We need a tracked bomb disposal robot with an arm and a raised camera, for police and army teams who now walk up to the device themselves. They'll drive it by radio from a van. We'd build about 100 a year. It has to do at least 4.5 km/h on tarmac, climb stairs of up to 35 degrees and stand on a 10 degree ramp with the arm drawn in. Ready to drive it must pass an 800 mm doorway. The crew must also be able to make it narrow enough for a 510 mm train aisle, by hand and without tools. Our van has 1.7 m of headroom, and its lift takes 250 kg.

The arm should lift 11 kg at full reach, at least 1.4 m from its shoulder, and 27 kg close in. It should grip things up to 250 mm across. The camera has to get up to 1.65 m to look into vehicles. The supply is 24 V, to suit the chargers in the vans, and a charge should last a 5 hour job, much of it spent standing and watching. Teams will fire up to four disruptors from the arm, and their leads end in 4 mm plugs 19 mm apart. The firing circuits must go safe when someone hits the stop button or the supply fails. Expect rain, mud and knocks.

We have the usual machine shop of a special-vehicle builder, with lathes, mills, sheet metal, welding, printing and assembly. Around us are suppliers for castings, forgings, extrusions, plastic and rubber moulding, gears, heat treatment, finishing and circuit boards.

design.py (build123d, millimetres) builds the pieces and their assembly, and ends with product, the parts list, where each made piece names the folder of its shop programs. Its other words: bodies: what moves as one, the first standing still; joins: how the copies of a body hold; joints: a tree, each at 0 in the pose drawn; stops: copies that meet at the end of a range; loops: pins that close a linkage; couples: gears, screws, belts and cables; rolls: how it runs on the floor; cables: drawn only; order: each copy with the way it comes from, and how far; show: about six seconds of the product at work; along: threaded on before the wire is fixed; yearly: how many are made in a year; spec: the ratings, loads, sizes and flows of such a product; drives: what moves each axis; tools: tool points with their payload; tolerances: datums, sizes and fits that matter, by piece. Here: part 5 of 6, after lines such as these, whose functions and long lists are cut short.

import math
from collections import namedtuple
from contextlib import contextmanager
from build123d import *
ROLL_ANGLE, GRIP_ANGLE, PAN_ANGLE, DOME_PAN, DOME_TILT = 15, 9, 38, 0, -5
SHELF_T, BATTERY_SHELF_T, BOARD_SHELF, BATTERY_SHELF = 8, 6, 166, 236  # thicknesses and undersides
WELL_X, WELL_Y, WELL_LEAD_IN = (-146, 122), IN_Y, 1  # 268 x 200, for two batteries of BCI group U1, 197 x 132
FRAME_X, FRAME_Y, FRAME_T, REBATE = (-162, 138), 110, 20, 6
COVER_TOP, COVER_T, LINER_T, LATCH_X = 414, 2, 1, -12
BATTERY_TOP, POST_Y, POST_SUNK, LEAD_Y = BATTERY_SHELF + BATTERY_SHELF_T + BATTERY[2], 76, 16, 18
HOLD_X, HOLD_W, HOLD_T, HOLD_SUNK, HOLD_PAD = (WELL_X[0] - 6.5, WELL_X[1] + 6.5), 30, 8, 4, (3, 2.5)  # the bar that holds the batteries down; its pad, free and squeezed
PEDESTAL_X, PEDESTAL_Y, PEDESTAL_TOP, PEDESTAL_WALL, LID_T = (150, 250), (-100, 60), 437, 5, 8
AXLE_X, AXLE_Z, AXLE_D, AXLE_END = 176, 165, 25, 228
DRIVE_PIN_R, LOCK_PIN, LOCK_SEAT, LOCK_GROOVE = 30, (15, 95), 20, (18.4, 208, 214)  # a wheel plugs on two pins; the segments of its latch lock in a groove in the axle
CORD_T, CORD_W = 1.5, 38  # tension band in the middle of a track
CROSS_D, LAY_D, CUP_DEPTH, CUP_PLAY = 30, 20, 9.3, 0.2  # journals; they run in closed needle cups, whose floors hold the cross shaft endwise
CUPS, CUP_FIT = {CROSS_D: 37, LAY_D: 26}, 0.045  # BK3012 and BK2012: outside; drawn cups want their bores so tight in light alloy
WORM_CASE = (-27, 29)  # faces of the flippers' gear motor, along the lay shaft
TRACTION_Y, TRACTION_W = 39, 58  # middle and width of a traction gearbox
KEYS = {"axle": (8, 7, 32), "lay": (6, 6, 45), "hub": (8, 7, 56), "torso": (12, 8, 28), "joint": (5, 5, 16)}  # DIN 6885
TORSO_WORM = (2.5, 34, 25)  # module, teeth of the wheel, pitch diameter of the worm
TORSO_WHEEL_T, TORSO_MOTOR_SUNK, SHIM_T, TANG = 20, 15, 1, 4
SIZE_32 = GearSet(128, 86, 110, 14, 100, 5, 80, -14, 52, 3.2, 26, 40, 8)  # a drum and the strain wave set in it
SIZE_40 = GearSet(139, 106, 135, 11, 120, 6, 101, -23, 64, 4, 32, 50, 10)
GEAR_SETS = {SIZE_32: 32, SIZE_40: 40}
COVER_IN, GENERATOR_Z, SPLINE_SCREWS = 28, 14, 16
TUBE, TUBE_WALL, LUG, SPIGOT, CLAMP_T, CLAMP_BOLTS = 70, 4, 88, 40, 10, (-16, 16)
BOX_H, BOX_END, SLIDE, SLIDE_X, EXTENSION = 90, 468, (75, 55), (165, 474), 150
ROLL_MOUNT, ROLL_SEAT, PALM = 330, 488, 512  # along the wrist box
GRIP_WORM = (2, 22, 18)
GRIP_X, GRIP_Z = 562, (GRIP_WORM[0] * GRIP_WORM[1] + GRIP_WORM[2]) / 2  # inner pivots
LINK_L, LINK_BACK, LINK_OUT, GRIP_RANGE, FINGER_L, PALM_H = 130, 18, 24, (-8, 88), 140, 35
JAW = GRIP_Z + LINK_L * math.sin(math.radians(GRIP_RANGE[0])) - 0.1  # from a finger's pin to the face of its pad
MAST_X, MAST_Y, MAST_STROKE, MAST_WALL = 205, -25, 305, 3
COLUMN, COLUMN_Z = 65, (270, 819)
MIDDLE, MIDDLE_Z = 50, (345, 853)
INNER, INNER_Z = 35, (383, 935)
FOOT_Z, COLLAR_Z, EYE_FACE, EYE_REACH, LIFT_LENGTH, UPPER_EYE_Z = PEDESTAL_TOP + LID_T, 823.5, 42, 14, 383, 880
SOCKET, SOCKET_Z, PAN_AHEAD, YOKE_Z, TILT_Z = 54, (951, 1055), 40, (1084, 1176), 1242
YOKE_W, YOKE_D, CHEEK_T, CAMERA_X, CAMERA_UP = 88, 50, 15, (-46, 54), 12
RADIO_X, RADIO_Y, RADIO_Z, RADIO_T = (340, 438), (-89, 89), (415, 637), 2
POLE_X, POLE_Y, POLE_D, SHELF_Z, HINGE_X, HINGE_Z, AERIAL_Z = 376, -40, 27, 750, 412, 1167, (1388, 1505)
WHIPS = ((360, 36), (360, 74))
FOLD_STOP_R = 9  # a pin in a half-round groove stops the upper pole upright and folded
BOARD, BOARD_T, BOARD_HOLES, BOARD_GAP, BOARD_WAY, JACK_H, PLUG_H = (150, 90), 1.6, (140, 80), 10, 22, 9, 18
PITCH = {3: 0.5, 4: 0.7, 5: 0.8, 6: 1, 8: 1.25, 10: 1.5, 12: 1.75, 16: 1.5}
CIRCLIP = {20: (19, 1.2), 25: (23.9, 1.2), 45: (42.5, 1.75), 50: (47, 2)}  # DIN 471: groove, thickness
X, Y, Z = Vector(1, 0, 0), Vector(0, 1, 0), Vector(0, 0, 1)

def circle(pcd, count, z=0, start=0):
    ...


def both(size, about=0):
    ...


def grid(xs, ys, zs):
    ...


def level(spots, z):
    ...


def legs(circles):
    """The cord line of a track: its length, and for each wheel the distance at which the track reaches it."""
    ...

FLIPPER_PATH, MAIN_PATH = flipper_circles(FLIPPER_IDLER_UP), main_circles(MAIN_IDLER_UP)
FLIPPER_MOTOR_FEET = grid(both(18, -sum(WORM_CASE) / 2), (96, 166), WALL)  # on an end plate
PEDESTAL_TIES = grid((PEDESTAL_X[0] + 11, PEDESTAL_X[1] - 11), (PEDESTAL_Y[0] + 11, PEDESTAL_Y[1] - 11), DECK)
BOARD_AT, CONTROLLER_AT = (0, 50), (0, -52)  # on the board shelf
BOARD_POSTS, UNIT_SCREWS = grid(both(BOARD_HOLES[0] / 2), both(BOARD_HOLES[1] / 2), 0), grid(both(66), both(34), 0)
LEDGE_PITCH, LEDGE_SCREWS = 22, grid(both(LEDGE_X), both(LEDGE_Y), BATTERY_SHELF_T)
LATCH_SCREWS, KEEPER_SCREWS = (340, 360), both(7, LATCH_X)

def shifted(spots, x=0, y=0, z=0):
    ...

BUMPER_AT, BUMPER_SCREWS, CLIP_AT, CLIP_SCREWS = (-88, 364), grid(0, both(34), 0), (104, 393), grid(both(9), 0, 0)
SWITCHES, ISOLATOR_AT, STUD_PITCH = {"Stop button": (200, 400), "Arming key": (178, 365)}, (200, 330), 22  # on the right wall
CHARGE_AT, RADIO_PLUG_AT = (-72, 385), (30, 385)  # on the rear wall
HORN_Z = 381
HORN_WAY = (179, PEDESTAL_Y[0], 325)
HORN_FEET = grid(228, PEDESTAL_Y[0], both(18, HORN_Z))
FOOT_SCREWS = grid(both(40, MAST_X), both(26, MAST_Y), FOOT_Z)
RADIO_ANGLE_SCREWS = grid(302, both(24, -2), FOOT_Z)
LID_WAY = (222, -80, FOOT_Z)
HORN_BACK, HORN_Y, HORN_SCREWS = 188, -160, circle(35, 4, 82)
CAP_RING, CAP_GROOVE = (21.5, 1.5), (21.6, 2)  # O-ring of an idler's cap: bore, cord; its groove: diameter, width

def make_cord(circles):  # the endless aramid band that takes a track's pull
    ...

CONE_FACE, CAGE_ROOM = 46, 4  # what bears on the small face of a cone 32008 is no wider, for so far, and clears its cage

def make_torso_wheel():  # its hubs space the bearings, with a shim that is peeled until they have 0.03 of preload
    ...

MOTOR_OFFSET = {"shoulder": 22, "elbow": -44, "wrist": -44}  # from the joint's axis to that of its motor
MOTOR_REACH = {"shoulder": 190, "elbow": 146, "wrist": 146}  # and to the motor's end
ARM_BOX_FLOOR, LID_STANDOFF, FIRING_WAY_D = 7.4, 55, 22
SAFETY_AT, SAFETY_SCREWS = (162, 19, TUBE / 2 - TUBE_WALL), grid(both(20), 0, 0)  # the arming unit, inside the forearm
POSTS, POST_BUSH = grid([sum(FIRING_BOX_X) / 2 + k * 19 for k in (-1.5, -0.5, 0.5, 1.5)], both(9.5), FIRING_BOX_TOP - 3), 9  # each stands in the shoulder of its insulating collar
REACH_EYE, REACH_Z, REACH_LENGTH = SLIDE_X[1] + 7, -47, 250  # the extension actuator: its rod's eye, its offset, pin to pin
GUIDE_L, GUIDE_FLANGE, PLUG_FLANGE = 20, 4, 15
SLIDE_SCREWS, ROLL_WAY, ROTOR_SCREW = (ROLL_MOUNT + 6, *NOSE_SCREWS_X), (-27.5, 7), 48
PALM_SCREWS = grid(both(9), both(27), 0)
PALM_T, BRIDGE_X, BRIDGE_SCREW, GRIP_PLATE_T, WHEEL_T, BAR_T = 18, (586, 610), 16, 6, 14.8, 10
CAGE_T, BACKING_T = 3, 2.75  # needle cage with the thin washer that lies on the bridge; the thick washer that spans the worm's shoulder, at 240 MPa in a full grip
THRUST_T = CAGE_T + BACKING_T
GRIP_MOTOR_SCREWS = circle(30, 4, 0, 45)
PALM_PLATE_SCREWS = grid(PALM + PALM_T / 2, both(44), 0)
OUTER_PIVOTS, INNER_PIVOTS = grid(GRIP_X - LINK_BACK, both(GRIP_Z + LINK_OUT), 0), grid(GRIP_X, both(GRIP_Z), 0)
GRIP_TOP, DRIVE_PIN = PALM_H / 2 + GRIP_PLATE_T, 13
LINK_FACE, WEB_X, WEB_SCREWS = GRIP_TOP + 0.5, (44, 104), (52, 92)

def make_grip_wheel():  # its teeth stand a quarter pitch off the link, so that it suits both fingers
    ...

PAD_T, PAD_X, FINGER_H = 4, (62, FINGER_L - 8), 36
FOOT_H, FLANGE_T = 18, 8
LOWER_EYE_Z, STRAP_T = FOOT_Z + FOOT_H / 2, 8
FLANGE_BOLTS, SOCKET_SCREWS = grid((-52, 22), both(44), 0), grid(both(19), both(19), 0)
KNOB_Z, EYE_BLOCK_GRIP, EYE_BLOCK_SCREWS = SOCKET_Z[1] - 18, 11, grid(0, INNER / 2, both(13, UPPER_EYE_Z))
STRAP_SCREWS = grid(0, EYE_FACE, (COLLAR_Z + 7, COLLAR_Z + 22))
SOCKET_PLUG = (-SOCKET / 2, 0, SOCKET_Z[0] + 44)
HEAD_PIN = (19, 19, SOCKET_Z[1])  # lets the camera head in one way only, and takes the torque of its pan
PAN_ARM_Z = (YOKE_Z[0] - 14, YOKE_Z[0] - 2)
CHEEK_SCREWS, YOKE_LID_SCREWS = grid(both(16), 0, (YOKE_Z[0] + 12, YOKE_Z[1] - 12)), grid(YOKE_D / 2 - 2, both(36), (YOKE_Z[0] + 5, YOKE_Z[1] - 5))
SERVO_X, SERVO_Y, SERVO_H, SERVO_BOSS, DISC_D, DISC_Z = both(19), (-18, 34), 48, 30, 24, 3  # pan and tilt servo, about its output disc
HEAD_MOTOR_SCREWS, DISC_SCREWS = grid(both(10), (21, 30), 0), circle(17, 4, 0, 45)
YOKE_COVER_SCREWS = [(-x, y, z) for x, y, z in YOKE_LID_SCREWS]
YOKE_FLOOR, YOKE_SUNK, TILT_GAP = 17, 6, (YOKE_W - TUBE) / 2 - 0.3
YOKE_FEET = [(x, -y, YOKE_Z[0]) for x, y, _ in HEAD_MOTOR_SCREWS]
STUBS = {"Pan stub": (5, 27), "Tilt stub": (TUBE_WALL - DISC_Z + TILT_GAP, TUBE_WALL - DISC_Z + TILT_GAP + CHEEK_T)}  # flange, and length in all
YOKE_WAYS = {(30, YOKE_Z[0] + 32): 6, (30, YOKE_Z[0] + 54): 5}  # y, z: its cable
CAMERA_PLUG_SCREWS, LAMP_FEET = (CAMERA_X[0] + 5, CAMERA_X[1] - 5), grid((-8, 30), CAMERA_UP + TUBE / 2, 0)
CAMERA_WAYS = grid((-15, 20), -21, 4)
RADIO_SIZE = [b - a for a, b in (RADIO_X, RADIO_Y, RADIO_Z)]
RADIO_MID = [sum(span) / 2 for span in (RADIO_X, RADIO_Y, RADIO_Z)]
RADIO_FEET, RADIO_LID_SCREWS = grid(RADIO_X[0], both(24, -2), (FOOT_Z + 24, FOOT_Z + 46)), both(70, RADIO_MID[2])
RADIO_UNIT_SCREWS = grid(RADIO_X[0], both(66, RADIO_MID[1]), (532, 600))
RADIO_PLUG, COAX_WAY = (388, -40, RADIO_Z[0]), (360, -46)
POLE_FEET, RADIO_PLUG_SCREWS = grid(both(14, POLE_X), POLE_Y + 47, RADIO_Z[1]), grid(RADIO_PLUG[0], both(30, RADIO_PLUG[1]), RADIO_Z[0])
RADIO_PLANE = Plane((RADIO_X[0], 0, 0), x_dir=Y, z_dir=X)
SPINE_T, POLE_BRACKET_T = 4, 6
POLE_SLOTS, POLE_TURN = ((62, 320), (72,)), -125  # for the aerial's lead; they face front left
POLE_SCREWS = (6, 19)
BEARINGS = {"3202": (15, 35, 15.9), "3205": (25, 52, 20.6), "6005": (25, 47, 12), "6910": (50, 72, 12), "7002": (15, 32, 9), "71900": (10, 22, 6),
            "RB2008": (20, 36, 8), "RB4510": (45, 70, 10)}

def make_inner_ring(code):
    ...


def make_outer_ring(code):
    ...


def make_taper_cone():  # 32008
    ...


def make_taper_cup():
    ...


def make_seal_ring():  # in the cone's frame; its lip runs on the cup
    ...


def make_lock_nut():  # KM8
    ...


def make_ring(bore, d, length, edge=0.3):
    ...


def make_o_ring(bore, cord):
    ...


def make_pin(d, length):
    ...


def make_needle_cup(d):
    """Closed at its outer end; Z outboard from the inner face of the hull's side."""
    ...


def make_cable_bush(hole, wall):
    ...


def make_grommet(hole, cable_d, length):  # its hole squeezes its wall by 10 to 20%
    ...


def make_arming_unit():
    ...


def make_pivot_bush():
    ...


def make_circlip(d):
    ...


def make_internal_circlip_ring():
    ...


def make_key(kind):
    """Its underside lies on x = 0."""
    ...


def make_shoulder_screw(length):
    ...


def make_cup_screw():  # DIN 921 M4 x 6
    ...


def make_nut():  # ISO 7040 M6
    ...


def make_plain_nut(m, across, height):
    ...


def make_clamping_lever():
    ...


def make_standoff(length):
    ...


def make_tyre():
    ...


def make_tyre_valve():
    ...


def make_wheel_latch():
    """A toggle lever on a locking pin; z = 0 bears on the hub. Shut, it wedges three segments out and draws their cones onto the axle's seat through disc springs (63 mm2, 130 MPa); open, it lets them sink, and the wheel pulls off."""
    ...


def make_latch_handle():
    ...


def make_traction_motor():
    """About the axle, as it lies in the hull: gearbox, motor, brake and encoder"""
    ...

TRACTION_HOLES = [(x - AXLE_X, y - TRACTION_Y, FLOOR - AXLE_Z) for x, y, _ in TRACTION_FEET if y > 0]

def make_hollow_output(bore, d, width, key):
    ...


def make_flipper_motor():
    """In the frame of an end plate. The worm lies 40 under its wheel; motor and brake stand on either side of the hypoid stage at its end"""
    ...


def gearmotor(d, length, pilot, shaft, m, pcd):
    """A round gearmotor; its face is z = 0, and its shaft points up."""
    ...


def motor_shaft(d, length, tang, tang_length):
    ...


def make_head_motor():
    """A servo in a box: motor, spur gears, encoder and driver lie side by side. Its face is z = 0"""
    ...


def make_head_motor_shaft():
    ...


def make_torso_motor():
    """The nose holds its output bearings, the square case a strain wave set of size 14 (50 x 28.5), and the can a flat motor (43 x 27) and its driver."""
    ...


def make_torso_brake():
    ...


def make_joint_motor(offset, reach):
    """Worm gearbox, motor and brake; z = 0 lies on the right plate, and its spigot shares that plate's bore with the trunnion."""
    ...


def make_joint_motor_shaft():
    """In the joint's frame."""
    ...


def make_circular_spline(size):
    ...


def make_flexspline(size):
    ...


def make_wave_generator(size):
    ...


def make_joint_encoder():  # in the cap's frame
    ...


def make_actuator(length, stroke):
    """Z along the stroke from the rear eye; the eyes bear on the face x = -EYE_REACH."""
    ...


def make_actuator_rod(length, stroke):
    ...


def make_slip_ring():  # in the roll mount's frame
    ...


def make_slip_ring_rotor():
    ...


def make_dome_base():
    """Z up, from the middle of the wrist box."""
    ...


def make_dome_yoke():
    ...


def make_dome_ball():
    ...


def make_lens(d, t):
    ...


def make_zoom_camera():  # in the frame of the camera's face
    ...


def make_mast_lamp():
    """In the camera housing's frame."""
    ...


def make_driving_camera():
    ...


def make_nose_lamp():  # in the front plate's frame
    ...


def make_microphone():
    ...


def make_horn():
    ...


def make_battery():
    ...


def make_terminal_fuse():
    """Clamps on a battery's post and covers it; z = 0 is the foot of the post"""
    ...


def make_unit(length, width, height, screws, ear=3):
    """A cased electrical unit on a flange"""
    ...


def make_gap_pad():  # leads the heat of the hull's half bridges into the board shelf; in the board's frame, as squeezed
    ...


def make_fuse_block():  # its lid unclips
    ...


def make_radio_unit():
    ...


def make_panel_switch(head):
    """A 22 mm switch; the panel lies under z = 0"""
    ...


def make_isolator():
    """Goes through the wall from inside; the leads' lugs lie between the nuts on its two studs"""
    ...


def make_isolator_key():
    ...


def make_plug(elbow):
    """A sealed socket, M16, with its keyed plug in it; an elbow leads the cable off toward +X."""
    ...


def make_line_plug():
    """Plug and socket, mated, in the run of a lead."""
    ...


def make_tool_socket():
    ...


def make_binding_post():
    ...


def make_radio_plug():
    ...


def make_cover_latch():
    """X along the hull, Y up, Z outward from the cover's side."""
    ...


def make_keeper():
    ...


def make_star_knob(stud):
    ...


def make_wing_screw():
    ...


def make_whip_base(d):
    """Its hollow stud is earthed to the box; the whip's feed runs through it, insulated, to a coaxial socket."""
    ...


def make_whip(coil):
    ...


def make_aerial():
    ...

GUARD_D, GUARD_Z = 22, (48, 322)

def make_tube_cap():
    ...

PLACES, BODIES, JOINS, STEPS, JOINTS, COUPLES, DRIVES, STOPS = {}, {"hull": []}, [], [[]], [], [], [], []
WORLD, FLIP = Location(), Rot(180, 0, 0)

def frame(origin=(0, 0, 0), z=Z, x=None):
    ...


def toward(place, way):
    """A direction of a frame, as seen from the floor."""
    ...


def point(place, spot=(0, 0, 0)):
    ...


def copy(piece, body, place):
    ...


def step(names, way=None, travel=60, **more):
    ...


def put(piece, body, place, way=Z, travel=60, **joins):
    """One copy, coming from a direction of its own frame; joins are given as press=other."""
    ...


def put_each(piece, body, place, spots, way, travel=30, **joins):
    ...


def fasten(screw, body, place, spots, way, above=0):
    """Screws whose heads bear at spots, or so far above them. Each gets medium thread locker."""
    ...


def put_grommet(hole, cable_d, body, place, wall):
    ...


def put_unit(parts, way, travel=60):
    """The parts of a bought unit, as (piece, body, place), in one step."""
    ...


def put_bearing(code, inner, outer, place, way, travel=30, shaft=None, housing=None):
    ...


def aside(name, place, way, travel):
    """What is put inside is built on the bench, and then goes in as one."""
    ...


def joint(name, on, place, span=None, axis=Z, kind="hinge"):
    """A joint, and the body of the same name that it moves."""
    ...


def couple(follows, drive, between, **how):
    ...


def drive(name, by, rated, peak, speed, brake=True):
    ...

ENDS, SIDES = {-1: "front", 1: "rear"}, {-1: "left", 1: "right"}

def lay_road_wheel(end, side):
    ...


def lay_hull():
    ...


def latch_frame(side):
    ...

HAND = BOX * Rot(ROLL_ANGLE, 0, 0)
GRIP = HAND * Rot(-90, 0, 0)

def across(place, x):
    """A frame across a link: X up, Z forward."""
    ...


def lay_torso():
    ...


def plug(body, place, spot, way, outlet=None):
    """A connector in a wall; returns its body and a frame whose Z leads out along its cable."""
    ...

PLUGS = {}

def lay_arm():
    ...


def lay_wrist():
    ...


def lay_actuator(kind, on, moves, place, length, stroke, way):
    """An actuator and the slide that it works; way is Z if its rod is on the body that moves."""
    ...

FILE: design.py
def lay_gripper():
    count = GRIP_WORM[1]
    palm, spin = across(HAND, PALM), GRIP * frame((GRIP_X, 0, 0), X, Y) * Rot(0, 0, -count * (GRIP_ANGLE + 90 / count + 90))
    with aside("palm", HAND, X, 130):
        block_ = put("Palm", "hand", palm)
        motor = put_unit([("Grip motor", "hand", palm), ("Grip motor shaft", "grip worm", spin * Pos(0, 0, PALM - GRIP_X))], -Z, 20)
        fasten("ISO4762 M3x25", "hand", palm, level(GRIP_MOTOR_SCREWS, PALM_T), Z)
    fasten("ISO4762 M5x25", "hand", palm, level(PALM_SCREWS, PALM_T), Z)
    put_bearing("71900", "grip worm", "hand", palm * Pos(0, 0, PALM_T - 6), Z, housing=block_)
    screw = put("Grip worm", "grip worm", spin, Z, 30)
    put("Worm shroud", "hand", palm * Pos(0, 0, PALM_T), Z, 70)
    put("Shaft washer", "grip worm", across(HAND, BRIDGE_X[0] - THRUST_T), Z, 20)
    put("Thrust bearing", "hand", across(HAND, BRIDGE_X[0] - CAGE_T), Z, 20)
    with aside("worm bridge", HAND, X, 20):
        bridge = put("Worm bridge", "hand", across(HAND, BRIDGE_X[0]))
        put("Worm needle bearing", "hand", across(HAND, BRIDGE_X[0] + 0.3), -Z, 15, press=bridge)
    pivots = {}
    for side, name in ((1, "left"), (-1, "right")):
        link_body, finger_body = "grip" if side > 0 else "right link", f"{name} finger"
        link = GRIP * Pos(GRIP_X, side * GRIP_Z) * Rot(0, 0, side * GRIP_ANGLE)
        finger = link * Pos(LINK_L, 0) * Rot(0, 0, -side * GRIP_ANGLE)
        hand = finger * Rot(90 - 90 * side, 0, 0)
        with aside(finger_body, GRIP, Y * side, 70):
            low = put("Inner link", link_body, link * Pos(0, 0, -WHEEL_T / 2 - BAR_T))
            wheel = put("Grip wheel", link_body, link)
            jaw = put("Finger", finger_body, hand, Z * side)
            put("Finger pad", finger_body, hand * frame((0, PAD_T - JAW, 0), -Y, X), Z, 8, glue=jaw)
            high = put("Inner link", link_body, link * Pos(0, 0, WHEEL_T / 2))
            for piece, x, length in (("Dowel 6x32", DRIVE_PIN, 32), ("Dowel 8x32", LINK_L, 32)):
                JOINS.append([put(piece, link_body, link * Pos(x, 0, -length / 2), Z, 40, press=high), low, "press"])
        joint(link_body, "hand", link, [a - GRIP_ANGLE for a in GRIP_RANGE], Z * side)
        joint(finger_body, link_body, finger, None, Z * side)
        couple(*(("grip worm", "grip", (screw, wheel)) if side > 0 else (link_body, "grip worm", (wheel, screw))), ratio=-count if side > 0 else -1 / count)
        pivots[side] = (link, finger, finger_body, name)
    plates = []
    for way, place in ((1, GRIP), (-1, GRIP * FLIP)):
        plates.append(put("Gripper plate", "hand", place * Pos(0, 0, PALM_H / 2), Z, 15))
        fasten("ISO10642 M6x16", "hand", place, level(PALM_PLATE_SCREWS + [(BRIDGE_X[0] + BRIDGE_SCREW, 0)], GRIP_TOP), Z)
    for pin in put_each("Dowel 8x45", "hand", GRIP, level(INNER_PIVOTS, -22.5), Z, 55, press=plates[0]):
        JOINS.append([pin, plates[1], "press"])
    for side, (link, finger, finger_body, name) in pivots.items():
        body, outer = f"{name} outer link", GRIP * Pos(GRIP_X - LINK_BACK, side * (GRIP_Z + LINK_OUT)) * Rot(0, 0, side * GRIP_ANGLE)
        with aside(body, outer, Y * side, 40):
            put("Link web", body, outer)
            for place in (outer, outer * FLIP):
                put("Outer link", body, place * Pos(0, 0, LINK_FACE), Z, 15)
                fasten("ISO10642 M4x12", body, place, grid(WEB_SCREWS, 0, LINK_FACE + GRIP_PLATE_T), Z)
        put_each("Link screw", body, outer, grid((0, LINK_L), 0, 30), Z, 80)
        put_each("Link nut", body, outer, grid((0, LINK_L), 0, -30), -Z, 15)
        joint(body, "hand", outer, None, Z * side)
        LOOPS.append({"between": [body, finger_body], "at": point(outer, (LINK_L, 0, 0)), "axis": toward(outer, Z)})
    joint("grip worm", "hand", spin)
    drive("grip", motor, 58, 62, 11)  # 6 N m x 22 x 0.56 would give 74; its driver stops at 62 shutting and 22 opening


LOOPS = []
MAST = Pos(MAST_X, MAST_Y, 0)
YOKE = MAST * Pos(-PAN_AHEAD, 0, 0) * Rot(0, 0, PAN_ANGLE)
TILT = YOKE * frame((0, 0, TILT_Z), Y, -X)


def fasten_across(screw, body, place, half, z):
    """One screw in the front and one in the back of a mast tube."""
    for side in (-1, 1):
        fasten(screw, body, place, [(side * half, 0, z)], X * side)


def lay_stub(piece, body, disc, screw):
    put(piece, body, disc * Pos(0, 0, DISC_Z), Z, 25)
    fasten(screw, body, disc, level(DISC_SCREWS, DISC_Z + STUBS[piece][0]), Z)


def lay_mast():
    lower, upper = "mast lower", "mast upper"
    pedestal = put("Pedestal", "hull", WORLD, Z, 30)
    for piece, (x, z) in SWITCHES.items():
        put(piece, "hull", frame((x, PEDESTAL_Y[1], z), Y), Z, 45, clamp=pedestal)  # its ring nut, inside the wall, isn't drawn
    place = frame((ISOLATOR_AT[0], PEDESTAL_Y[1], ISOLATOR_AT[1]), Y, X)
    isolator = copy("Isolator", "hull", place)
    step([isolator], path=[[0, -50, 0], [0, 0, 140]])
    put("Isolator nut", "hull", place, Z, 15)
    put("Isolator key", "hull", place, Z, 15, press=isolator)
    plug("hull", WORLD, (PEDESTAL_X[1], *CHARGE_AT), X)
    PLUGS["pedestal"] = plug("hull", WORLD, (PEDESTAL_X[1], *RADIO_PLUG_AT), X)
    put_grommet(9, 4, "hull", frame(HORN_WAY, -Y), pedestal)
    put_grommet(9, 4, "hull", Pos(*LID_WAY), put("Pedestal lid", "hull", WORLD, Z, 30))
    put_each("Bonded seal", "hull", WORLD, level(PEDESTAL_TIES, FOOT_Z), Z, 8)
    fasten("ISO4762 M8x180", "hull", WORLD, level(PEDESTAL_TIES, FOOT_Z), Z, 1)
    with aside("horn", WORLD, -Y, 60):
        put("Horn bracket", "hull", WORLD)
        horn = frame((HORN_BACK, HORN_Y, HORN_Z), -X, Y)
        put("Horn", "hull", horn, Z, 20)
        fasten("ISO7380 M3x6", "hull", horn, HORN_SCREWS, Z)
        fasten("ISO4762 M5x12", "hull", WORLD, grid(HORN_BACK + 4, both(18, HORN_Y), HORN_Z), X)
    fasten("ISO4762 M5x10", "hull", WORLD, HORN_FEET, -Y, 4)
    put("Mast foot", "hull", MAST)
    fasten("ISO4762 M6x25", "hull", WORLD, FOOT_SCREWS, Z, FOOT_H)
    put("Column", "hull", MAST, Z, 210)
    fasten_across("ISO4762 M5x16", "hull", MAST, 46, LOWER_EYE_Z)
    for tube_, shoe, guide, body, on, size, span, mouth in (("Middle tube", "Middle shoe", "Column guide", lower, "hull", MIDDLE, MIDDLE_Z, COLUMN_Z[1]), ("Inner tube", "Inner shoe", "Middle guide", upper, lower, INNER, INNER_Z, MIDDLE_Z[1])):
        with aside(body, WORLD, Z, mouth - span[0] + 30):
            put(tube_, body, MAST)
            put(shoe, body, MAST * Pos(0, 0, span[0]), -Z, 30)
            fasten_across("ISO7380 M3x5", body, MAST, size / 2, span[0] + GUIDE_L / 2)
        if body == upper:
            put("Mast collar", lower, MAST, Z, 120)
        put(guide, on, MAST * Pos(0, 0, mouth), Z, span[1] - mouth + 30)
    fasten_across("ISO7380 M3x6", "hull", MAST, COLUMN / 2, COLUMN_Z[1] - GUIDE_L / 2)
    fasten_across("ISO4762 M4x12", lower, MAST, 32, MIDDLE_Z[1] - GUIDE_L / 2)
    put("Lift strap", lower, MAST, Y, 15)
    fasten("ISO10642 M5x16", lower, MAST, STRAP_SCREWS, Y)
    put("Nut plate", upper, MAST, Z, 80)
    put("Eye block", upper, MAST, Y, 30)
    fasten("ISO4762 M5x20", upper, MAST, EYE_BLOCK_SCREWS, Y, EYE_BLOCK_GRIP)
    lift = MAST * frame((0, -EYE_FACE - EYE_REACH, LOWER_EYE_Z), Z, -Y)
    lay_actuator("Mast", "hull", lower, lift, LIFT_LENGTH, MAST_STROKE, Z)
    case = DRIVES[-1]["by"][0]
    lay_actuator("Mast", lower, upper, MAST * frame((0, EYE_FACE + EYE_REACH, UPPER_EYE_Z), -Z, Y), LIFT_LENGTH, MAST_STROKE, -Z)
    pipe = put("Guard tube", "hull", lift * Pos(22.5, 0, GUARD_Z[0]), X, 30)
    put("Tube cap", "hull", lift * Pos(22.5, 0, GUARD_Z[1]), Z, 12, press=pipe)
    ties = [copy("Cable tie", "hull", lift * Pos(0, 0, z)) for z in (84, 274)]
    step(ties, in_place="tied")
    JOINS.extend([tie, other, "tie"] for tie in ties for other in (case, pipe))
    put("Mast flange", upper, MAST, Z, 30)
    fasten_across("ISO7380 M4x8", upper, MAST, INNER / 2, INNER_Z[1] - 12)
    with aside("head socket", WORLD, Z, 20):
        put("Socket plate", upper, MAST)
        put("Dowel 5x16", upper, MAST * Pos(*HEAD_PIN) * Pos(0, 0, -9), Z, 15, press=put("Head socket", upper, MAST))
        fasten("ISO10642 M5x20", upper, MAST, level(SOCKET_SCREWS, INNER_Z[1] + FLANGE_T), -Z)
    fasten("ISO4762 M6x16", upper, MAST, level(FLANGE_BOLTS, SOCKET_Z[0]), Z)
    PLUGS["socket"] = plug(upper, MAST, SOCKET_PLUG, -X, Y)
    put("Head bracket", upper, MAST, Z, 50)
    put("Star knob", upper, MAST * frame((0, -SOCKET / 2, KNOB_Z), -Y), Z, 15)
    with aside("yoke", WORLD, Z, 30):
        yoke = put("Yoke", "pan", YOKE)
        face = Pos(0, 0, YOKE_Z[0] + YOKE_FLOOR) * FLIP
        shaft = MAST * Pos(-PAN_AHEAD, 0, 0) * Rot(0, 0, 180) * face
        motor = [copy("Head motor", "pan", YOKE * face), copy("Head motor shaft", upper, shaft)]
        step(motor, path=[toward(YOKE, Z * (DISC_Z + 0.5)), toward(YOKE, X * 60)])
        fasten("ISO4762 M3x16", "pan", YOKE, shifted(YOKE_FEET, z=YOKE_SUNK), -Z)
        lay_stub("Pan stub", upper, shaft, "ISO10642 M3x10")
        put_bearing("RB2008", upper, "pan", YOKE * Pos(0, 0, YOKE_Z[0]), -Z, housing=yoke)
        lid = put("Yoke lid", "pan", YOKE, X, 10)
        for way, cable_d in YOKE_WAYS.items():
            put_grommet(9, cable_d, "pan", YOKE * frame((YOKE_D / 2, *way), X), lid)
        fasten("ISO7380 M3x8", "pan", YOKE, YOKE_LID_SCREWS, X, 2)
        cover = put("Yoke cover", "pan", YOKE, -X, 10)
        fasten("ISO10642 M3x8", "pan", YOKE, YOKE_COVER_SCREWS, -X, 2)
        put("Head tag", "pan", YOKE * frame((-YOKE_D / 2, 0, YOKE_Z[0] + 7), -X, Y), Z, 10, glue=cover)
    fasten("ISO4026 M5x12", upper, MAST, [(-PAN_AHEAD - 15, 0, sum(PAN_ARM_Z) / 2)], -X)
    joint("pan", upper, YOKE, both(180, -PAN_ANGLE))
    drive("pan", motor, 5, 6, 36, brake=False)
    lay_camera()


def lay_camera():
    face, back = across(TILT * Pos(0, CAMERA_UP, 0), CAMERA_X[1]), TILT * frame((CAMERA_X[0], CAMERA_UP, 0), -X, Y)
    with aside("camera", WORLD, Z, 90):
        put("Camera housing", "tilt", TILT)
        case, shaft = (TILT * frame((0, 0, TUBE_WALL - TUBE / 2), -Z, way) for way in (-X, Y))
        motor = [copy("Head motor", "tilt", case), copy("Head motor shaft", "pan", shaft)]
        step(motor, path=[toward(TILT, Z * (DISC_Z + 0.5)), toward(TILT, X * -80)])
        fasten("ISO10642 M3x10", "tilt", TILT, level(HEAD_MOTOR_SCREWS, -TUBE / 2), -Z)
        lay_stub("Tilt stub", "pan", shaft, "ISO10642 M3x16")
        with aside("camera face", face, Z, 45):
            put("Camera face", "tilt", face)
            put("Zoom camera", "tilt", face, -Z, 20)
            fasten("ISO10642 M3x20", "tilt", face, grid(both(26), both(26), 4), Z)
        plate = put("Camera back", "tilt", back, Z, 15)
        for spot, cable_d in zip(CAMERA_WAYS, (5, 4)):
            put_grommet(9, cable_d, "tilt", back * Pos(*spot), plate)
        for side in (-1, 1):
            fasten("ISO10642 M3x10", "tilt", TILT, grid(CAMERA_PLUG_SCREWS, CAMERA_UP, side * TUBE / 2), Z * side)
        put("Mast lamp", "tilt", TILT, Y, 15)
        fasten("ISO7380 M4x8", "tilt", TILT, LAMP_FEET, Y, 4)
    put("Tilt spacer", "pan", TILT * Pos(0, 0, YOKE_W / 2 - TILT_GAP), Z, 25)
    for side in (-1, 1):
        cheek = YOKE * frame((0, side * YOKE_W / 2, 0), Y * side, X * -side)
        put("Cheek", "pan", cheek, Z, 25)
        fasten("ISO10642 M4x20", "pan", cheek, [(x, z, CHEEK_T) for x, _, z in CHEEK_SCREWS], Z)
    fasten("ISO4026 M5x12", "pan", TILT, [(0, 15, -YOKE_W / 2 - CHEEK_T / 2)], Y)
    put("Dowel 8x32", "pan", TILT * Pos(0, 0, YOKE_W / 2 + CHEEK_T - 32), Z, 40)
    fasten("ISO4026 M5x12", "pan", TILT, [(0, 16, YOKE_W / 2 + CHEEK_T / 2)], Y)
    joint("tilt", "pan", TILT, both(90))
    drive("tilt", motor, 5, 6, 36, brake=False)


def lay_radio():
    box, lid = RADIO_PLANE.location, frame((RADIO_X[1] + 4.5, *RADIO_MID[1:]), -X, Y)
    put("Radio angle", "hull", WORLD, Z, 20)
    fasten("ISO4017 M8x16", "hull", WORLD, RADIO_ANGLE_SCREWS, Z, 6)
    with aside("radio box", box, Z, 20):
        shell = put("Radio box", "hull", box)
        for y, way in zip(RADIO_Y, (Y, -Y)):
            put_each("Clinch nut", "hull", Pos(way * RADIO_T), grid(RADIO_X[1] - 6, y, RADIO_LID_SCREWS), way, 6, press=shell)
    inside = RADIO_T + SPINE_T
    put("Radio spine", "hull", WORLD, X, 100)
    fasten("ISO7380 M6x12", "hull", WORLD, RADIO_FEET, X, inside)
    put("Pole bracket", "hull", WORLD, Z, 20)
    fasten("ISO7380 M5x12", "hull", WORLD, POLE_FEET, -Z, inside)
    for spot, kind in zip(level(WHIPS, RADIO_Z[1]), ("Loaded", "Plain")):
        put_unit([(f"{kind} whip base", "hull", Pos(*spot)), (f"{kind} whip", "hull", Pos(*spot))], Z, 20)
    put_each("Whip nut", "hull", WORLD, level(WHIPS, RADIO_Z[1] - inside), -Z, 16)
    put_grommet(9, 3, "hull", Pos(*COAX_WAY, RADIO_Z[1]), shell)
    put("Radio plug", "hull", Pos(*RADIO_PLUG) * FLIP, Z, 20)
    fasten("ISO7380 M4x8", "hull", WORLD, RADIO_PLUG_SCREWS, Z, RADIO_T)
    put("Radio", "hull", frame((RADIO_X[0] + inside, RADIO_MID[1], 566), X, Y), Z, 110)
    fasten("ISO7380 M4x12", "hull", WORLD, RADIO_UNIT_SCREWS, -X)
    put("Radio lid", "hull", lid, -Z, 25)
    for side in (-1, 1):
        fasten("ISO7380 M3x6", "hull", lid, grid(side * (RADIO_SIZE[1] / 2 + RADIO_T + 0.2), both(70), 10.5), X * side)
    foot = put("Pole foot", "hull", Pos(POLE_X, POLE_Y, SHELF_Z), Z, 20)
    put("Wing screw", "hull", Pos(POLE_X, POLE_Y, SHELF_Z - POLE_BRACKET_T) * FLIP, Z, 22)
    pipe = put("Lower pole", "hull", Pos(POLE_X, POLE_Y, SHELF_Z + 16) * Rot(0, 0, POLE_TURN), Z, 40, press=foot)
    head = put("Pole head", "hull", Pos(POLE_X, POLE_Y, HINGE_Z), Z, 35, press=pipe)
    fasten("ISO4017 M8x16", "hull", WORLD, [(POLE_X - 26, POLE_Y, HINGE_Z)], -X)
    hinge = Pos(HINGE_X, POLE_Y - 13, HINGE_Z)
    put("Dowel 5x16", "hull", hinge * frame((-FOLD_STOP_R, 22.5, 0), -Y), Z, 20, press=head)
    knuckle = put("Knuckle", "hull", hinge, -Y, 30)
    put("Hinge knob", "hull", hinge * frame((0, 25, 0), Y), Z, 40)
    pipe = put("Upper pole", "hull", hinge * Pos(0, 0, 32) * Rot(0, 0, POLE_TURN), Z, 35, press=knuckle)
    fasten("ISO7380 M4x8", "hull", hinge, grid(-POLE_D / 2, 0, [32 + z for z in POLE_SCREWS]), -X)
    put("Aerial", "hull", hinge * Pos(0, 0, AERIAL_Z[0] - HINGE_Z), Z, 25, glue=pipe)


BATTERY_X = both((WELL_X[1] - WELL_X[0]) / 4, sum(WELL_X) / 2)

def lay_batteries():
    shelf = Pos(0, 0, BATTERY_SHELF)
    with aside("battery shelf", WORLD, Z, 110):
        put("Battery shelf", "hull", shelf)
        put("Computer", "hull", shelf * Pos(*CONTROLLER_AT, 0) * FLIP)
        fasten("ISO4762 M4x8", "hull", shelf * Pos(*CONTROLLER_AT, 0), UNIT_SCREWS, -Z, 3)
    fasten("ISO10642 M5x16", "hull", shelf, LEDGE_SCREWS, Z)
    for x, y in zip(BATTERY_X, both(POST_Y)):  # each has a fuse on its positive post, so the series link is fused too
        battery = put("Battery", "hull", shelf * Pos(x, 0, BATTERY_SHELF_T), Z, 170)
        put("Terminal fuse", "hull", Pos(x, y, BATTERY_TOP - POST_SUNK), Z, 20, clamp=battery)
    bar = Pos(0, 0, BATTERY_TOP + HOLD_PAD[1])
    with aside("hold-down", WORLD, Z, 20):
        put("Battery pad", "hull", bar * Pos(0, 0, -HOLD_PAD[0]), -Z, 10, glue=put("Hold down bar", "hull", bar))
    fasten("ISO4762 M6x100", "hull", bar, grid(HOLD_X, 0, HOLD_T - HOLD_SUNK), Z)
    top = Pos(0, 0, COVER_TOP) * FLIP
    with aside("battery cover", WORLD, Z, 110):
        cover = put("Battery cover", "hull", top)
        put("Cover liner", "hull", top * Pos(0, 0, COVER_T), Z, 110, glue=cover)
        bumper, clip = frame((FRAME_X[0], *BUMPER_AT), -X, Y), frame((CLIP_AT[0], 2 - FRAME_Y, CLIP_AT[1]), -Y, X)
        for place, spots, pieces, screw, grip in ((bumper, BUMPER_SCREWS, ["Cover bumper"], "ISO10642 M3x12", 8), (clip, CLIP_SCREWS, ["Cover band", "Cover clip"], "ISO7380 M3x6", 3)):
            put_each("Clinch nut", "hull", place, level(spots, -COVER_T), -Z, 6, press=cover)
            for piece in pieces:
                put(piece, "hull", place, Z, 12)
            fasten(screw, "hull", place, spots, Z, grip)
        for side in SIDES:
            put_each("Clinch nut", "hull", latch_frame(side), grid(0, LATCH_SCREWS, -COVER_T), -Z, 6, press=cover)
    for side in SIDES:
        put("Cover latch", "hull", latch_frame(side), Z, 20)
        fasten("ISO4762 M3x6", "hull", latch_frame(side), grid(0, LATCH_SCREWS, 2), Z)


lay_hull()
lay_torso()
lay_batteries()
lay_arm()
lay_wrist()
lay_mast()
lay_radio()
for corner in [(end, side) for end in ENDS for side in SIDES]:
    lay_road_wheel(*corner)


# ---------------------------------------------------------------- what is made, and what is bought

ALLOY, SHEET, SHAFT, STEEL, STAINLESS, ACETAL = "aluminium 6061-T6", "aluminium 5052-H32", "alloy steel 42CrMo4", "steel C45", "stainless steel 303", "acetal (POM)"
MADE = {
    (ALLOY, "#767c8c paint"): "Floor, Side plate, Front plate, Rear plate, Nose plate, Deck plate, Roller hanger, Flipper plate A, Flipper plate B, Tip cap",
    (ALLOY, "#8d93a1 paint"): "Track wheel, Drive sprocket, Tip wheel, Track wheel cheek",
    (ALLOY, "aluminium"): "Battery frame, Battery rim, Hold down bar, Board shelf, Battery shelf, Ledge, Axle block, Wheel hub, Pedestal, Pedestal lid, Roller, Idler, Hub cap, Torso housing, Torso plate, Drum, Drum cover, "
                          "Shoulder drum, Shoulder cover, Sensor cap, Lift strap, "
                          "Left shoulder plate, Right shoulder plate, Left elbow plate, Right elbow plate, Left wrist plate, Right wrist plate, Fork block, Clamp plate, Upper arm tube, Forearm tube, "
                          "Arm box, Arm box lid, Firing box, Firing box lid, Wrist box, Tool mount, Actuator foot, Slide tube, Roll mount, Wrist nose, Roll ring, Palm, Worm bridge, Gripper plate, Inner link, "
                          "Outer link, Link web, Finger, Column, Middle tube, Inner tube, Mast foot, Mast collar, Eye block, Mast flange, Socket plate, Head socket, Head bracket, Yoke, Yoke lid, Yoke cover, Cheek, "
                          "Camera housing, Camera face, Camera back, Radio angle, Pole head, Knuckle, Guard tube",
    (ALLOY, "#6b7078 paint"): "Lower pole, Upper pole",
    (ALLOY, "black paint"): "Pole foot",
    (SHEET, "aluminium"): "Battery cover, Cover band, Horn bracket, Microphone bracket, Rating plate, Legend plate, Head tag, Radio spine",
    (SHEET, "#5f646d paint"): "Radio box, Radio lid, Pole bracket",
    (SHAFT, "blackened steel"): "Torso shaft, Fixed hub, Shoulder hub, Trunnion, Roll spindle",
    ("case-hardening steel 16MnCr5", "blackened steel"): "Axle, Flipper gear, Cross shaft, Cross gear, Lay shaft, Torso worm, Grip worm",
    (STEEL, "zinc steel"): "Pivot sleeve, Sprocket hub, Flipper post, Roller post, Idler post, Tension nut, Nut plate, Hub washer",
    (STAINLESS, "stainless steel"): "Tip axle, Idler cap, Sensor rod, Pan stub, Tilt stub",
    ("steel DC01", "white paint"): "Rim half",
    ("PA12", "#b9bcc0 plastic"): "Worm shroud",
    (ACETAL, "#b9bcc0 plastic"): "Box guide, Slide guide, Column guide, Middle guide, Middle shoe, Inner shoe, Tilt spacer",
    (ACETAL, "black plastic"): "Cover bumper, Cover clip",
    ("rubber NR", "black rubber"): "Flipper track, Main track, Finger pad",
    ("rubber EPDM", "black rubber"): "Battery pad",
    ("ABS", "black plastic"): "Cover liner",
    ("FR4", "green plastic"): "Bridge board",
}


def thread(d, start, way, length, male=False, pitch=None):
    return {"male": male, "d": d, "pitch": pitch or PITCH[d], "from": list(start), "to": list(Vector(start) + way * length)}


def threads(d, spots, way, length):
    return [thread(d, p, way, length) for p in spots]


def unit(name, finish, grams, make, *thread_list, material="steel"):
    return {"bought": name, "finish": finish, "material": material, "grams": grams, **({"threads": list(thread_list)} if thread_list else {})}, make


def joint_motor(joint_name, name, grams):
    return {f"{joint_name} motor": unit(name, "#a9b4bf paint", grams, lambda: make_joint_motor(MOTOR_OFFSET[joint_name.lower()], MOTOR_REACH[joint_name.lower()])),
            f"{joint_name} motor shaft": unit(name, "steel", 120, make_joint_motor_shaft, thread(6, (0, 0, GENERATOR_Z + 0.2), Z, 13))}


def gear_set(size, ratings, grams):
    n = GEAR_SETS[size]
    name = f"strain wave reducer CSG-{n}-160-2A, keyed Oldham input hub, {ratings}"
    return {f"Circular spline {n}": unit(name, "grey steel", 0.55 * grams, lambda: make_circular_spline(size), material="cast iron"),
            f"Flexspline {n}": unit(name, "bright steel", 0.13 * grams, lambda: make_flexspline(size)),
            f"Wave generator {n}": unit(name, "bright steel", 0.32 * grams, lambda: make_wave_generator(size))}


TRACTION = "right-angle brushless gear motor 24 V 750 W, 35:1, 88 rpm, 70 N m, hollow shaft 25, spring brake and encoder"
FLIPPER_MOTOR = "hypoid and worm gear motor, size 40, 24 V 250 W for short runs, 0.3 N m at 8000 rpm, 560:1, 14.3 rpm, 60 N m, hollow shaft 20, spring brake, multi-turn absolute encoder with PWM output"
TORSO_MOTOR = "strain wave gear motor 52 x 52 x 76: set CSG-14-100 (10 N m) on a flat brushless motor 24 V 60 W, 0.13 N m at 4500 rpm; 45 rpm, 9 N m, built-in driver on RS-485"
TORSO_BRAKE = "spring brake 24 V, 1.5 N m, with multi-turn absolute encoder, PWM output"
SERVO = "absolute encoder and built-in driver on RS-485"
ROLL_MOTOR = f"planetary servo gear motor 45 mm, 24 V 40 W, 8 rpm, 25 N m, brake, {SERVO}"
GRIP_MOTOR = f"planetary servo gear motor 36 mm, 24 V 40 W, 40 rpm, 6 N m, brake, multi-turn {SERVO}"
HEAD_MOTOR = f"servo with steel spur gears, case 52 x 38 x 48, output disc 24, 24 V 10 W, 531:1, 6 rpm, 5 N m, 10 N m at stall, {SERVO}"
DOME = "pan-tilt dome camera with two servo motors and LED lamps, 12 V 18 W, RS-485"
MAST_ACTUATOR, WRIST_ACTUATOR = (f"slim ball screw linear actuator 24 V 40 W, 450 N, 20 mm/s, stroke {stroke}, brake, end switches, {SERVO}" for stroke in (MAST_STROKE, EXTENSION))
TAPER, SLIP_RING = "taper roller bearing 32008, 40 x 68 x 19", "through-bore slip ring 20 x 42, 6 ways, 5 A"
WHEEL_LATCH = "quick-release clamping pin {} x {} with three locking segments for a 45 degree seat, disc springs and toggle lever, 8 kN, red grip".format(*LOCK_PIN)
WORM_WHEEL = "throated worm wheel, bronze CuSn12Ni, module {}, {} teeth, for a worm of {}, bored to order, greased"
PLUG = "sealed hybrid connector M16, socket and {} keyed plug, 60 V, insert of 2 x 25 A and 8 x 2 A or of 19 x 5 A"
BEARING_NAMES = {"3202": "double-row ball bearing 3202 2RS C3", "3205": "double-row ball bearing 3205 2RS", "6910": "ball bearing 6910 2RS",
                 "7002": "angular contact ball bearing 7002", "71900": "angular contact ball bearing 71900 2RZ", "RB2008": "crossed roller bearing RB2008 UU", "RB4510": "crossed roller bearing RB4510 UU"}
PLUG_THREAD = thread(16, (0, 0, 0), -Z, 4, True)
BOUGHT = {
    "Tyre": unit("pneumatic tyre 13 x 5.00-6 with inner tube, knobbed, 135 kg", "black rubber", 2300, make_tyre, material="rubber"),
    "Tyre valve": unit("tyre valve TR13 with cap", "black rubber", 8, make_tyre_valve, material="rubber"),
    "Wheel latch": unit(WHEEL_LATCH, "zinc steel", 290, make_wheel_latch),
    "Latch handle": unit(WHEEL_LATCH, "#c0202c plastic", 8, make_latch_handle, material="PVC"),
    **{f"{name} track band": unit(f"endless woven aramid tension band {CORD_W} x {CORD_T} x {legs(path)[0]:.0f}, 25 kN, dipped for rubber", "#c8b050 plastic", round(0.07 * legs(path)[0]), lambda path=path: make_cord(path), material="fabric")
       for name, path in (("Flipper", FLIPPER_PATH), ("Main", MAIN_PATH))},
    "Traction motor": unit(TRACTION, "black paint", 7000, make_traction_motor, *threads(8, TRACTION_HOLES, Z, 16)),
    "Traction output": unit(TRACTION, "steel", 290, lambda: make_hollow_output(AXLE_D, 38, TRACTION_W, "axle")),
    "Flipper motor": unit(FLIPPER_MOTOR, "black paint", 3900, make_flipper_motor, *threads(8, level(FLIPPER_MOTOR_FEET, 0), -Z, 14)),
    "Flipper motor output": unit(FLIPPER_MOTOR, "steel", 210, lambda: make_hollow_output(LAY_D, 32, WORM_CASE[1] - WORM_CASE[0], "lay")),
    "Torso motor": unit(TORSO_MOTOR, "#8b9096 paint", 520, make_torso_motor),
    "Torso motor shaft": unit(TORSO_MOTOR, "steel", 12, lambda: motor_shaft(10, 10.3, TANG - 0.04, 7)),
    "Torso brake": unit(TORSO_BRAKE, "#8b9096 paint", 280, make_torso_brake),
    "Torso brake shaft": unit(TORSO_BRAKE, "steel", 12, lambda: motor_shaft(10, 10.3, TANG - 0.04, 7)),
    "Torso wheel": unit(WORM_WHEEL.format(*TORSO_WORM), "bronze", 1020, make_torso_wheel, material="bronze"),
    "Grip wheel": unit(WORM_WHEEL.format(*GRIP_WORM), "bronze", 185, make_grip_wheel, material="bronze"),
    **joint_motor("Shoulder", "worm gear motor 24 V 250 W, 0.3 N m at 8000 rpm, 25:1, 320 rpm, 4.5 N m, spring brake", 2250),
    **joint_motor("Elbow", "worm gear motor 24 V 170 W, 0.2 N m at 8000 rpm, 25:1, 320 rpm, 3 N m, spring brake", 1750),
    **joint_motor("Wrist", "worm gear motor 24 V 100 W, 0.12 N m at 8000 rpm, 25:1, 320 rpm, 1.8 N m, spring brake", 1450),
    **gear_set(SIZE_32, "average torque 281 N m, repeated peak 484", 890),
    **gear_set(SIZE_40, "average torque 586 N m, repeated peak 841", 1700),
    "Joint encoder": unit("multi-turn absolute magnetic encoder module 32 mm, 5 V, PWM output", "black plastic", 12, make_joint_encoder, material="PA6"),
    "Magnet": unit("encoder magnet, neodymium disc 6 x 3, magnetised across its diameter", "steel", 0.6, lambda: make_lens(6, 3), material="neodymium"),
    "Roll motor": unit(ROLL_MOTOR, "black paint", 900, lambda: gearmotor(45, 128, 24, 14, 4, 35), *threads(4, circle(35, 4, 0, 45), -Z, 8)),
    "Roll motor shaft": unit(ROLL_MOTOR, "steel", 35, lambda: motor_shaft(14, 24.5, 7, 11)),
    "Grip motor": unit(GRIP_MOTOR, "black paint", 480, lambda: gearmotor(36, 104, 18, 8, 3, 30), *threads(3, GRIP_MOTOR_SCREWS, -Z, 8)),
    "Grip motor shaft": unit(GRIP_MOTOR, "steel", 7, lambda: motor_shaft(8, 10.6, TANG - 0.04, 7)),
    "Head motor": unit(HEAD_MOTOR, "black paint", 175, make_head_motor, *threads(3, HEAD_MOTOR_SCREWS, -Z, 8), material="aluminium"),
    "Head motor shaft": unit(HEAD_MOTOR, "steel", 35, make_head_motor_shaft, *threads(3, level(DISC_SCREWS, DISC_Z), -Z, 8)),
    "Mast actuator": unit(MAST_ACTUATOR, "stainless steel", 850, lambda: make_actuator(LIFT_LENGTH, MAST_STROKE)),
    "Mast actuator rod": unit(MAST_ACTUATOR, "blackened steel", 260, lambda: make_actuator_rod(LIFT_LENGTH, MAST_STROKE)),
    "Wrist actuator": unit(WRIST_ACTUATOR, "#a4a9b3 paint", 700, lambda: make_actuator(REACH_LENGTH, EXTENSION)),
    "Wrist actuator rod": unit(WRIST_ACTUATOR, "blackened steel", 150, lambda: make_actuator_rod(REACH_LENGTH, EXTENSION)),
    "Slip ring": unit(SLIP_RING, "black plastic", 60, make_slip_ring, material="PA6"),
    "Slip ring rotor": unit(SLIP_RING, "brass", 25, make_slip_ring_rotor, thread(3, (0, -14, ROTOR_SCREW), Y, 4), material="PA6"),
    **{f"Bearing {code} {ring_}": ({"bought": f"{BEARING_NAMES[code]}, {' x '.join(map(str, size))}" if code in BEARING_NAMES else f"BEARING {code}", "finish": "steel", "material": "bearing steel 100Cr6"}, lambda code=code, make=make: make(code))
       for code, size in BEARINGS.items() for ring_, make in (("inner", make_inner_ring), ("outer", make_outer_ring))},
    "Taper cone": unit(TAPER, "steel", 180, make_taper_cone),
    "Taper cup": unit(TAPER, "steel", 95, make_taper_cup),
    "Seal ring": unit("Nilos ring 32008 XAV", "zinc steel", 6, make_seal_ring),
    "Lock nut": unit("self-locking bearing nut KM8, M40 x 1.5", "steel", 85, make_lock_nut, thread(40, (0, 0, 0), Z, 9, pitch=1.5)),
    "Needle bearing": unit("drawn cup needle bearing HK2516 2RS, 25 x 32 x 16", "steel", 26, lambda: make_ring(25.02, 32, 16, 0.5)),
    **{f"Needle cup {d}": unit(f"drawn cup needle bearing with closed end BK{d}12, {d} x {CUPS[d]} x 12, {kn} kN static", "steel", grams, lambda d=d: make_needle_cup(d)) for d, kn, grams in ((CROSS_D, 18, 28), (LAY_D, 11, 17))},
    "Worm needle bearing": unit("drawn cup needle bearing HK1010, 10 x 14 x 10", "steel", 4, lambda: make_ring(10.02, 14, 10)),
    "Thrust bearing": unit("needle thrust bearing AXK1024 with washer AS1024, 10 x 24 x 3, 23 kN static", "steel", 6, lambda: make_ring(10.1, 24, CAGE_T)),
    "Shaft washer": unit("hardened and ground bearing washer LS1024, 10 x 24 x 2.75", "steel", 8, lambda: make_ring(10.04, 24, BACKING_T, 0.2)),
    "Peel shim": unit(f"laminated shim ring 40 x {CONE_FACE} x 1.5, peeled in steps of 0.025", "steel", 3, lambda: make_ring(40.2, CONE_FACE, SHIM_T, 0)),
    "Thrust washer": unit("bronze thrust washer 25 x 36 x 1.5", "bronze", 7, lambda: make_ring(25.3, 36, 1.5), material="bronze"),
    "Pivot bush": unit("flanged bronze bush 50 x 56 x 16, flange 66 x 3", "bronze", 95, make_pivot_bush, material="bronze"),
    **{f"Circlip {d}": ({"bought": f"shaft circlip DIN 471 {d} x {t}, groove {bottom}", "material": "spring steel", "finish": "blackened steel"}, lambda d=d: make_circlip(d)) for d, (bottom, t) in CIRCLIP.items()},
    "Bore circlip": ({"bought": "bore circlip DIN 472 35 x 1.5, groove 37 x 1.6", "material": "spring steel", "finish": "blackened steel"}, make_internal_circlip_ring),
    **{f"{kind.title()} key": ({"bought": f"parallel key DIN6885 A {w} x {h} x {length}", "material": STEEL, "finish": "steel"}, lambda kind=kind: make_key(kind)) for kind, (w, h, length) in KEYS.items()},
    **{f"Dowel {d}x{length}": ({"bought": f"ISO2338 {d}x{length}"}, lambda d=d, length=length: make_pin(d, length)) for d, length in ((5, 16), (6, 20), (6, 32), (8, 14), (8, 24), (8, 32), (10, 30))},
    "Dowel 8x45": unit("hardened dowel pin 8 m6 x 45, steel, ISO 8734", "steel", 18, lambda: make_pin(8, 45), material="hardened steel, 60 HRC"),  # the grip wheels and inner links turn on them
    "Link screw": unit("shoulder screw ISO 7379 8 x 60, M6", "stainless steel", 30, lambda: make_shoulder_screw(60), thread(6, (0, 0, -60), -Z, 11, True)),
    "Cup screw M4x6": unit("slotted pan head screw with large head DIN 921 M4 x 6, head 12 x 2.4", "stainless steel", 2.5, make_cup_screw, thread(4, (0, 0, 0), -Z, 6, True)),
    "Link nut": ({"bought": "ISO7040 M6"}, make_nut),
    **{f"Standoff {gap}": unit(f"hexagon standoff M3 x {gap}, male-female", "brass", gap // 5, lambda gap=gap: make_standoff(gap), thread(3, (0, 0, 0), -Z, 6, True), thread(3, (0, 0, gap), -Z, 7), material="brass") for gap in (BOARD_GAP, LID_STANDOFF)},
    "Dome base": unit(DOME, "#dcdcd8 paint", 450, make_dome_base, material="aluminium"),
    "Dome yoke": unit(DOME, "#dcdcd8 paint", 700, make_dome_yoke, material="aluminium"),
    "Dome ball": unit(DOME, "#dcdcd8 paint", 550, make_dome_ball, material="aluminium"),
    "Dome window": unit(DOME, "black plastic", 5, lambda: make_lens(32, 2), material="glass"),
    "Zoom camera": unit("zoom camera module 12 V 4 W, sealed lens, RS-485, lamp output", "#6e5f58 plastic", 190, make_zoom_camera, *threads(3, grid(both(26), both(26), -10), -Z, 8), material="aluminium"),
    "Mast lamp": unit("three-LED spot lamp 12 V 9 W", "aluminium", 160, make_mast_lamp, material="aluminium"),
    "Driving camera": unit("sealed driving camera 12 V 2 W", "#9aa0a8 paint", 110, make_driving_camera, material="aluminium"),
    "Nose lamp": unit("flush LED work lamp 12 V 10 W", "#2c2e33 paint", 140, make_nose_lamp, material="aluminium"),
    "Microphone": unit("outdoor microphone with foam windscreen, M12", "#4d4866 plastic", 45, make_microphone, thread(12, (0, 0, 0), -Z, 11, True, 1), material="aluminium"),
    "Microphone nut": ({"bought": "ISO4035 M12x1"}, lambda: make_plain_nut(12, 18, 6)),
    "Post nut": ({"bought": "ISO4035 M6"}, lambda: make_plain_nut(6, 10, 3)),
    "Whip nut": ({"bought": "ISO4035 M10"}, lambda: make_plain_nut(10, 16, 5)),
    "Rim nut": ({"bought": "ISO4032 M8"}, lambda: make_plain_nut(8, 13, 6.8)),
    "Post washer": unit("insulating washer 6 x 14 x 2", "black plastic", 0.3, lambda: make_ring(6.1, 14, 2), material="PA6"),
    "Clamping lever": unit("adjustable clamping lever 50, stud M4 x 6", "black plastic", 30, make_clamping_lever, thread(4, (0, 0, 0), -Z, 6, True), material="zinc"),
    "Horn": unit("horn speaker 8 ohm 15 W", "black plastic", 520, make_horn, *threads(5, grid(both(18), 0, 0), Z, 12), *threads(3, HORN_SCREWS, -Z, 8), material="ABS"),
    "Battery": unit("sealed lead-acid battery 12 V 35 Ah, group U1, 197 x 132 x 155, sunk terminals", "black plastic", 11300, make_battery, material="ABS"),
    "Contactor": unit("DC contactor 150 A, 12 V coil, with a bypass diode for braking current", "black plastic", 330, lambda: make_unit(38, 40, 62, grid(both(24), 0, 0)), material="PA6"),
    "Terminal fuse": unit("battery terminal fuse 150 A, 58 V, with post clamp and cover", "#c0202c plastic", 45, make_terminal_fuse, material="PA6"),
    "Fuse block": unit("sealed split fuse block 32 V with clip-on lid, fuses of 40, 25 and 5 A on one feed and of 10 and 10 A on the other", "black plastic", 160, make_fuse_block, material="PA6"),
    "Gap pad": unit("self-adhesive insulating thermal gap pad 112 x 14 x 12, 5 W/mK", "#8fa3b8 plastic", 50, make_gap_pad, material="silicone"),
    "Negative bar": unit("covered bus bar 150 A, six studs", "black plastic", 110, lambda: make_unit(38, 34, 36, grid(both(24), 0, 0)), material="PA6"),
    "Converter": unit("DC-DC converter 24 V to 12 V, 10 A", "aluminium", 280, lambda: make_unit(38, 56, 70, grid(both(24), 0, 0)), material="aluminium"),
    "Traction controller": unit("two-channel brushless motor controller 24 V, 2 x 85 A, brake outputs, RS-485", "black paint", 460, lambda: make_unit(122, 80, 26, UNIT_SCREWS), material="aluminium"),
    "Computer": unit("vehicle computer 12 V 15 W with tilt sensor, video switch, audio amplifier, watchdog relay and five switched outputs of 2 A", "aluminium", 380, lambda: make_unit(122, 80, 22, UNIT_SCREWS), material="aluminium"),
    "Radio": unit("data, audio and video radio 12 V 20 W", "aluminium", 900, make_radio_unit, *threads(4, UNIT_SCREWS, Z, 10), material="aluminium"),
    "Radio plug": unit("sealed connector block, 19 ways, with plug", "black plastic", 210, make_radio_plug, *threads(4, grid(0, both(30), 0), Z, 10), material="PA6"),
    "Stop button": unit("emergency stop button 22 mm, mushroom 40, 2 NC contacts of 24 V 6 A, with its clamp ring", "#c0202c plastic", 60, lambda: make_panel_switch(40), material="PA6"),
    "Isolator": unit("battery isolator switch 24 V 150 A, body 48, neck M22, two studs M8", "black plastic", 150, make_isolator, thread(22, (0, 0, 0), Z, 12, True, 1.5), material="PA6"),
    "Isolator nut": unit("panel nut M22 x 1.5", "zinc steel", 14, lambda: make_plain_nut(22, 28, 6), thread(22, (0, 0, 0), Z, 6, pitch=1.5)),
    "Isolator key": unit("push-in key for battery isolator, red", "#c0202c plastic", 10, make_isolator_key, material="PA6"),
    "Arming key": unit("key switch 22 mm, 24 V 6 A, key free when off, with its clamp ring", "black plastic", 70, lambda: make_panel_switch(24), material="PA6"),
    "Arming unit": unit("safety relay unit 24 V for four firing circuits: isolated, current-limited, each shorted by a normally closed contact until armed, and again when its supply fails; two relays in series, RS-485", "black plastic", 80, make_arming_unit,
                        *threads(3, SAFETY_SCREWS, Z, 7), material="PA6"),
    "Straight plug": unit(PLUG.format("straight"), "stainless steel", 55, lambda: make_plug(False), PLUG_THREAD, material="brass"),
    "Elbow plug": unit(PLUG.format("angled"), "stainless steel", 75, lambda: make_plug(True), PLUG_THREAD, material="brass"),
    "Line plug": unit("sealed in-line connector, 4 ways, 5 A", "black plastic", 12, make_line_plug, material="PA6"),
    "Tool socket": unit("three-way accessory socket with caps, 24 V 5 A, resettable fuse", "black plastic", 25, make_tool_socket, material="PA6"),
    **{f"{colour.title()} post": unit(f"binding post 4 mm, M6, with insulating shoulder collar for a hole of {POST_BUSH}, {colour}", f"{colour} plastic", 8, make_binding_post, thread(6, (0, 0, -3), -Z, 9, True), material="brass") for colour in ("red", "black")},
    "Cover latch": unit("toggle latch 75 x 22, 750 N", "brass", 60, make_cover_latch),
    "Keeper": unit("catch plate for toggle latch 75", "brass", 8, make_keeper),
    "Star knob": unit("star knob 40, stud M8", "black plastic", 28, lambda: make_star_knob(SOCKET / 2 - 15.98), thread(8, (0, 0, 3), -Z, 14, True), material="PA6"),
    "Hinge knob": unit("star knob 40, stud M8 x 35", "black plastic", 36, lambda: make_star_knob(32), thread(8, (0, 0, 3), -Z, 35, True), material="PA6"),
    "Wing screw": unit("lever screw M8 x 18", "black plastic", 25, make_wing_screw, thread(8, (0, 0, 0), -Z, 18, True), material="PA6"),
    **{piece: unit(f"{kind.lower()} whip aerial 750 mm with insulated feed-through base, M10, coaxial socket", finish, grams, make, *extra) for kind, d, colour in (("Loaded", 32, "#d8b818 plastic"), ("Plain", 18, "black plastic"))
       for piece, finish, grams, make, extra in ((f"{kind} whip base", colour, 60, lambda d=d: make_whip_base(d), [thread(10, (0, 0, 0), -Z, 13, True)]), (f"{kind} whip", "stainless steel", 35, lambda d=d: make_whip(d > 20), []))},
    "Aerial": unit("video aerial 2.4 GHz with plain foot", "black plastic", 50, make_aerial, material="ABS"),
    **{f"Cable bush {hole}x{wall}": unit(f"push-in cable bush, grommet for a hole of {hole} in a wall of {wall}", "black plastic", 1, lambda size=(hole, wall): make_cable_bush(*size), material="PA6")
       for hole, wall in ((14, 4), (FIRING_WAY_D, 7), (BOARD_WAY, 11))},
    **{f"Grommet {hole}x{d}": unit(f"push-in sealing grommet for a hole of {hole} and a cable of {d}", "black rubber", 1, lambda size=(hole, d, length): make_grommet(*size), material="rubber")
       for hole, d, length in ((7, 3, 12), (9, 3, 6), (9, 4, 6), (9, 5, 6), (9, 6, 6), (11, 7, 4), (25, 14, 6))},
    "Cap O-ring": ({"bought": "ORING {}x{}".format(*CAP_RING), "material": "rubber NBR", "finish": "black rubber"}, lambda: make_o_ring(*CAP_RING)),
    "Bonded seal": unit("bonded seal washer for M8, 8.7 x 14 x 1", "zinc steel", 0.8, lambda: make_ring(8.7, 14, 1, 0.1)),
    "Tube cap": unit("ribbed plug for tube 22 x 1.5", "black plastic", 3, make_tube_cap, material="PE"),
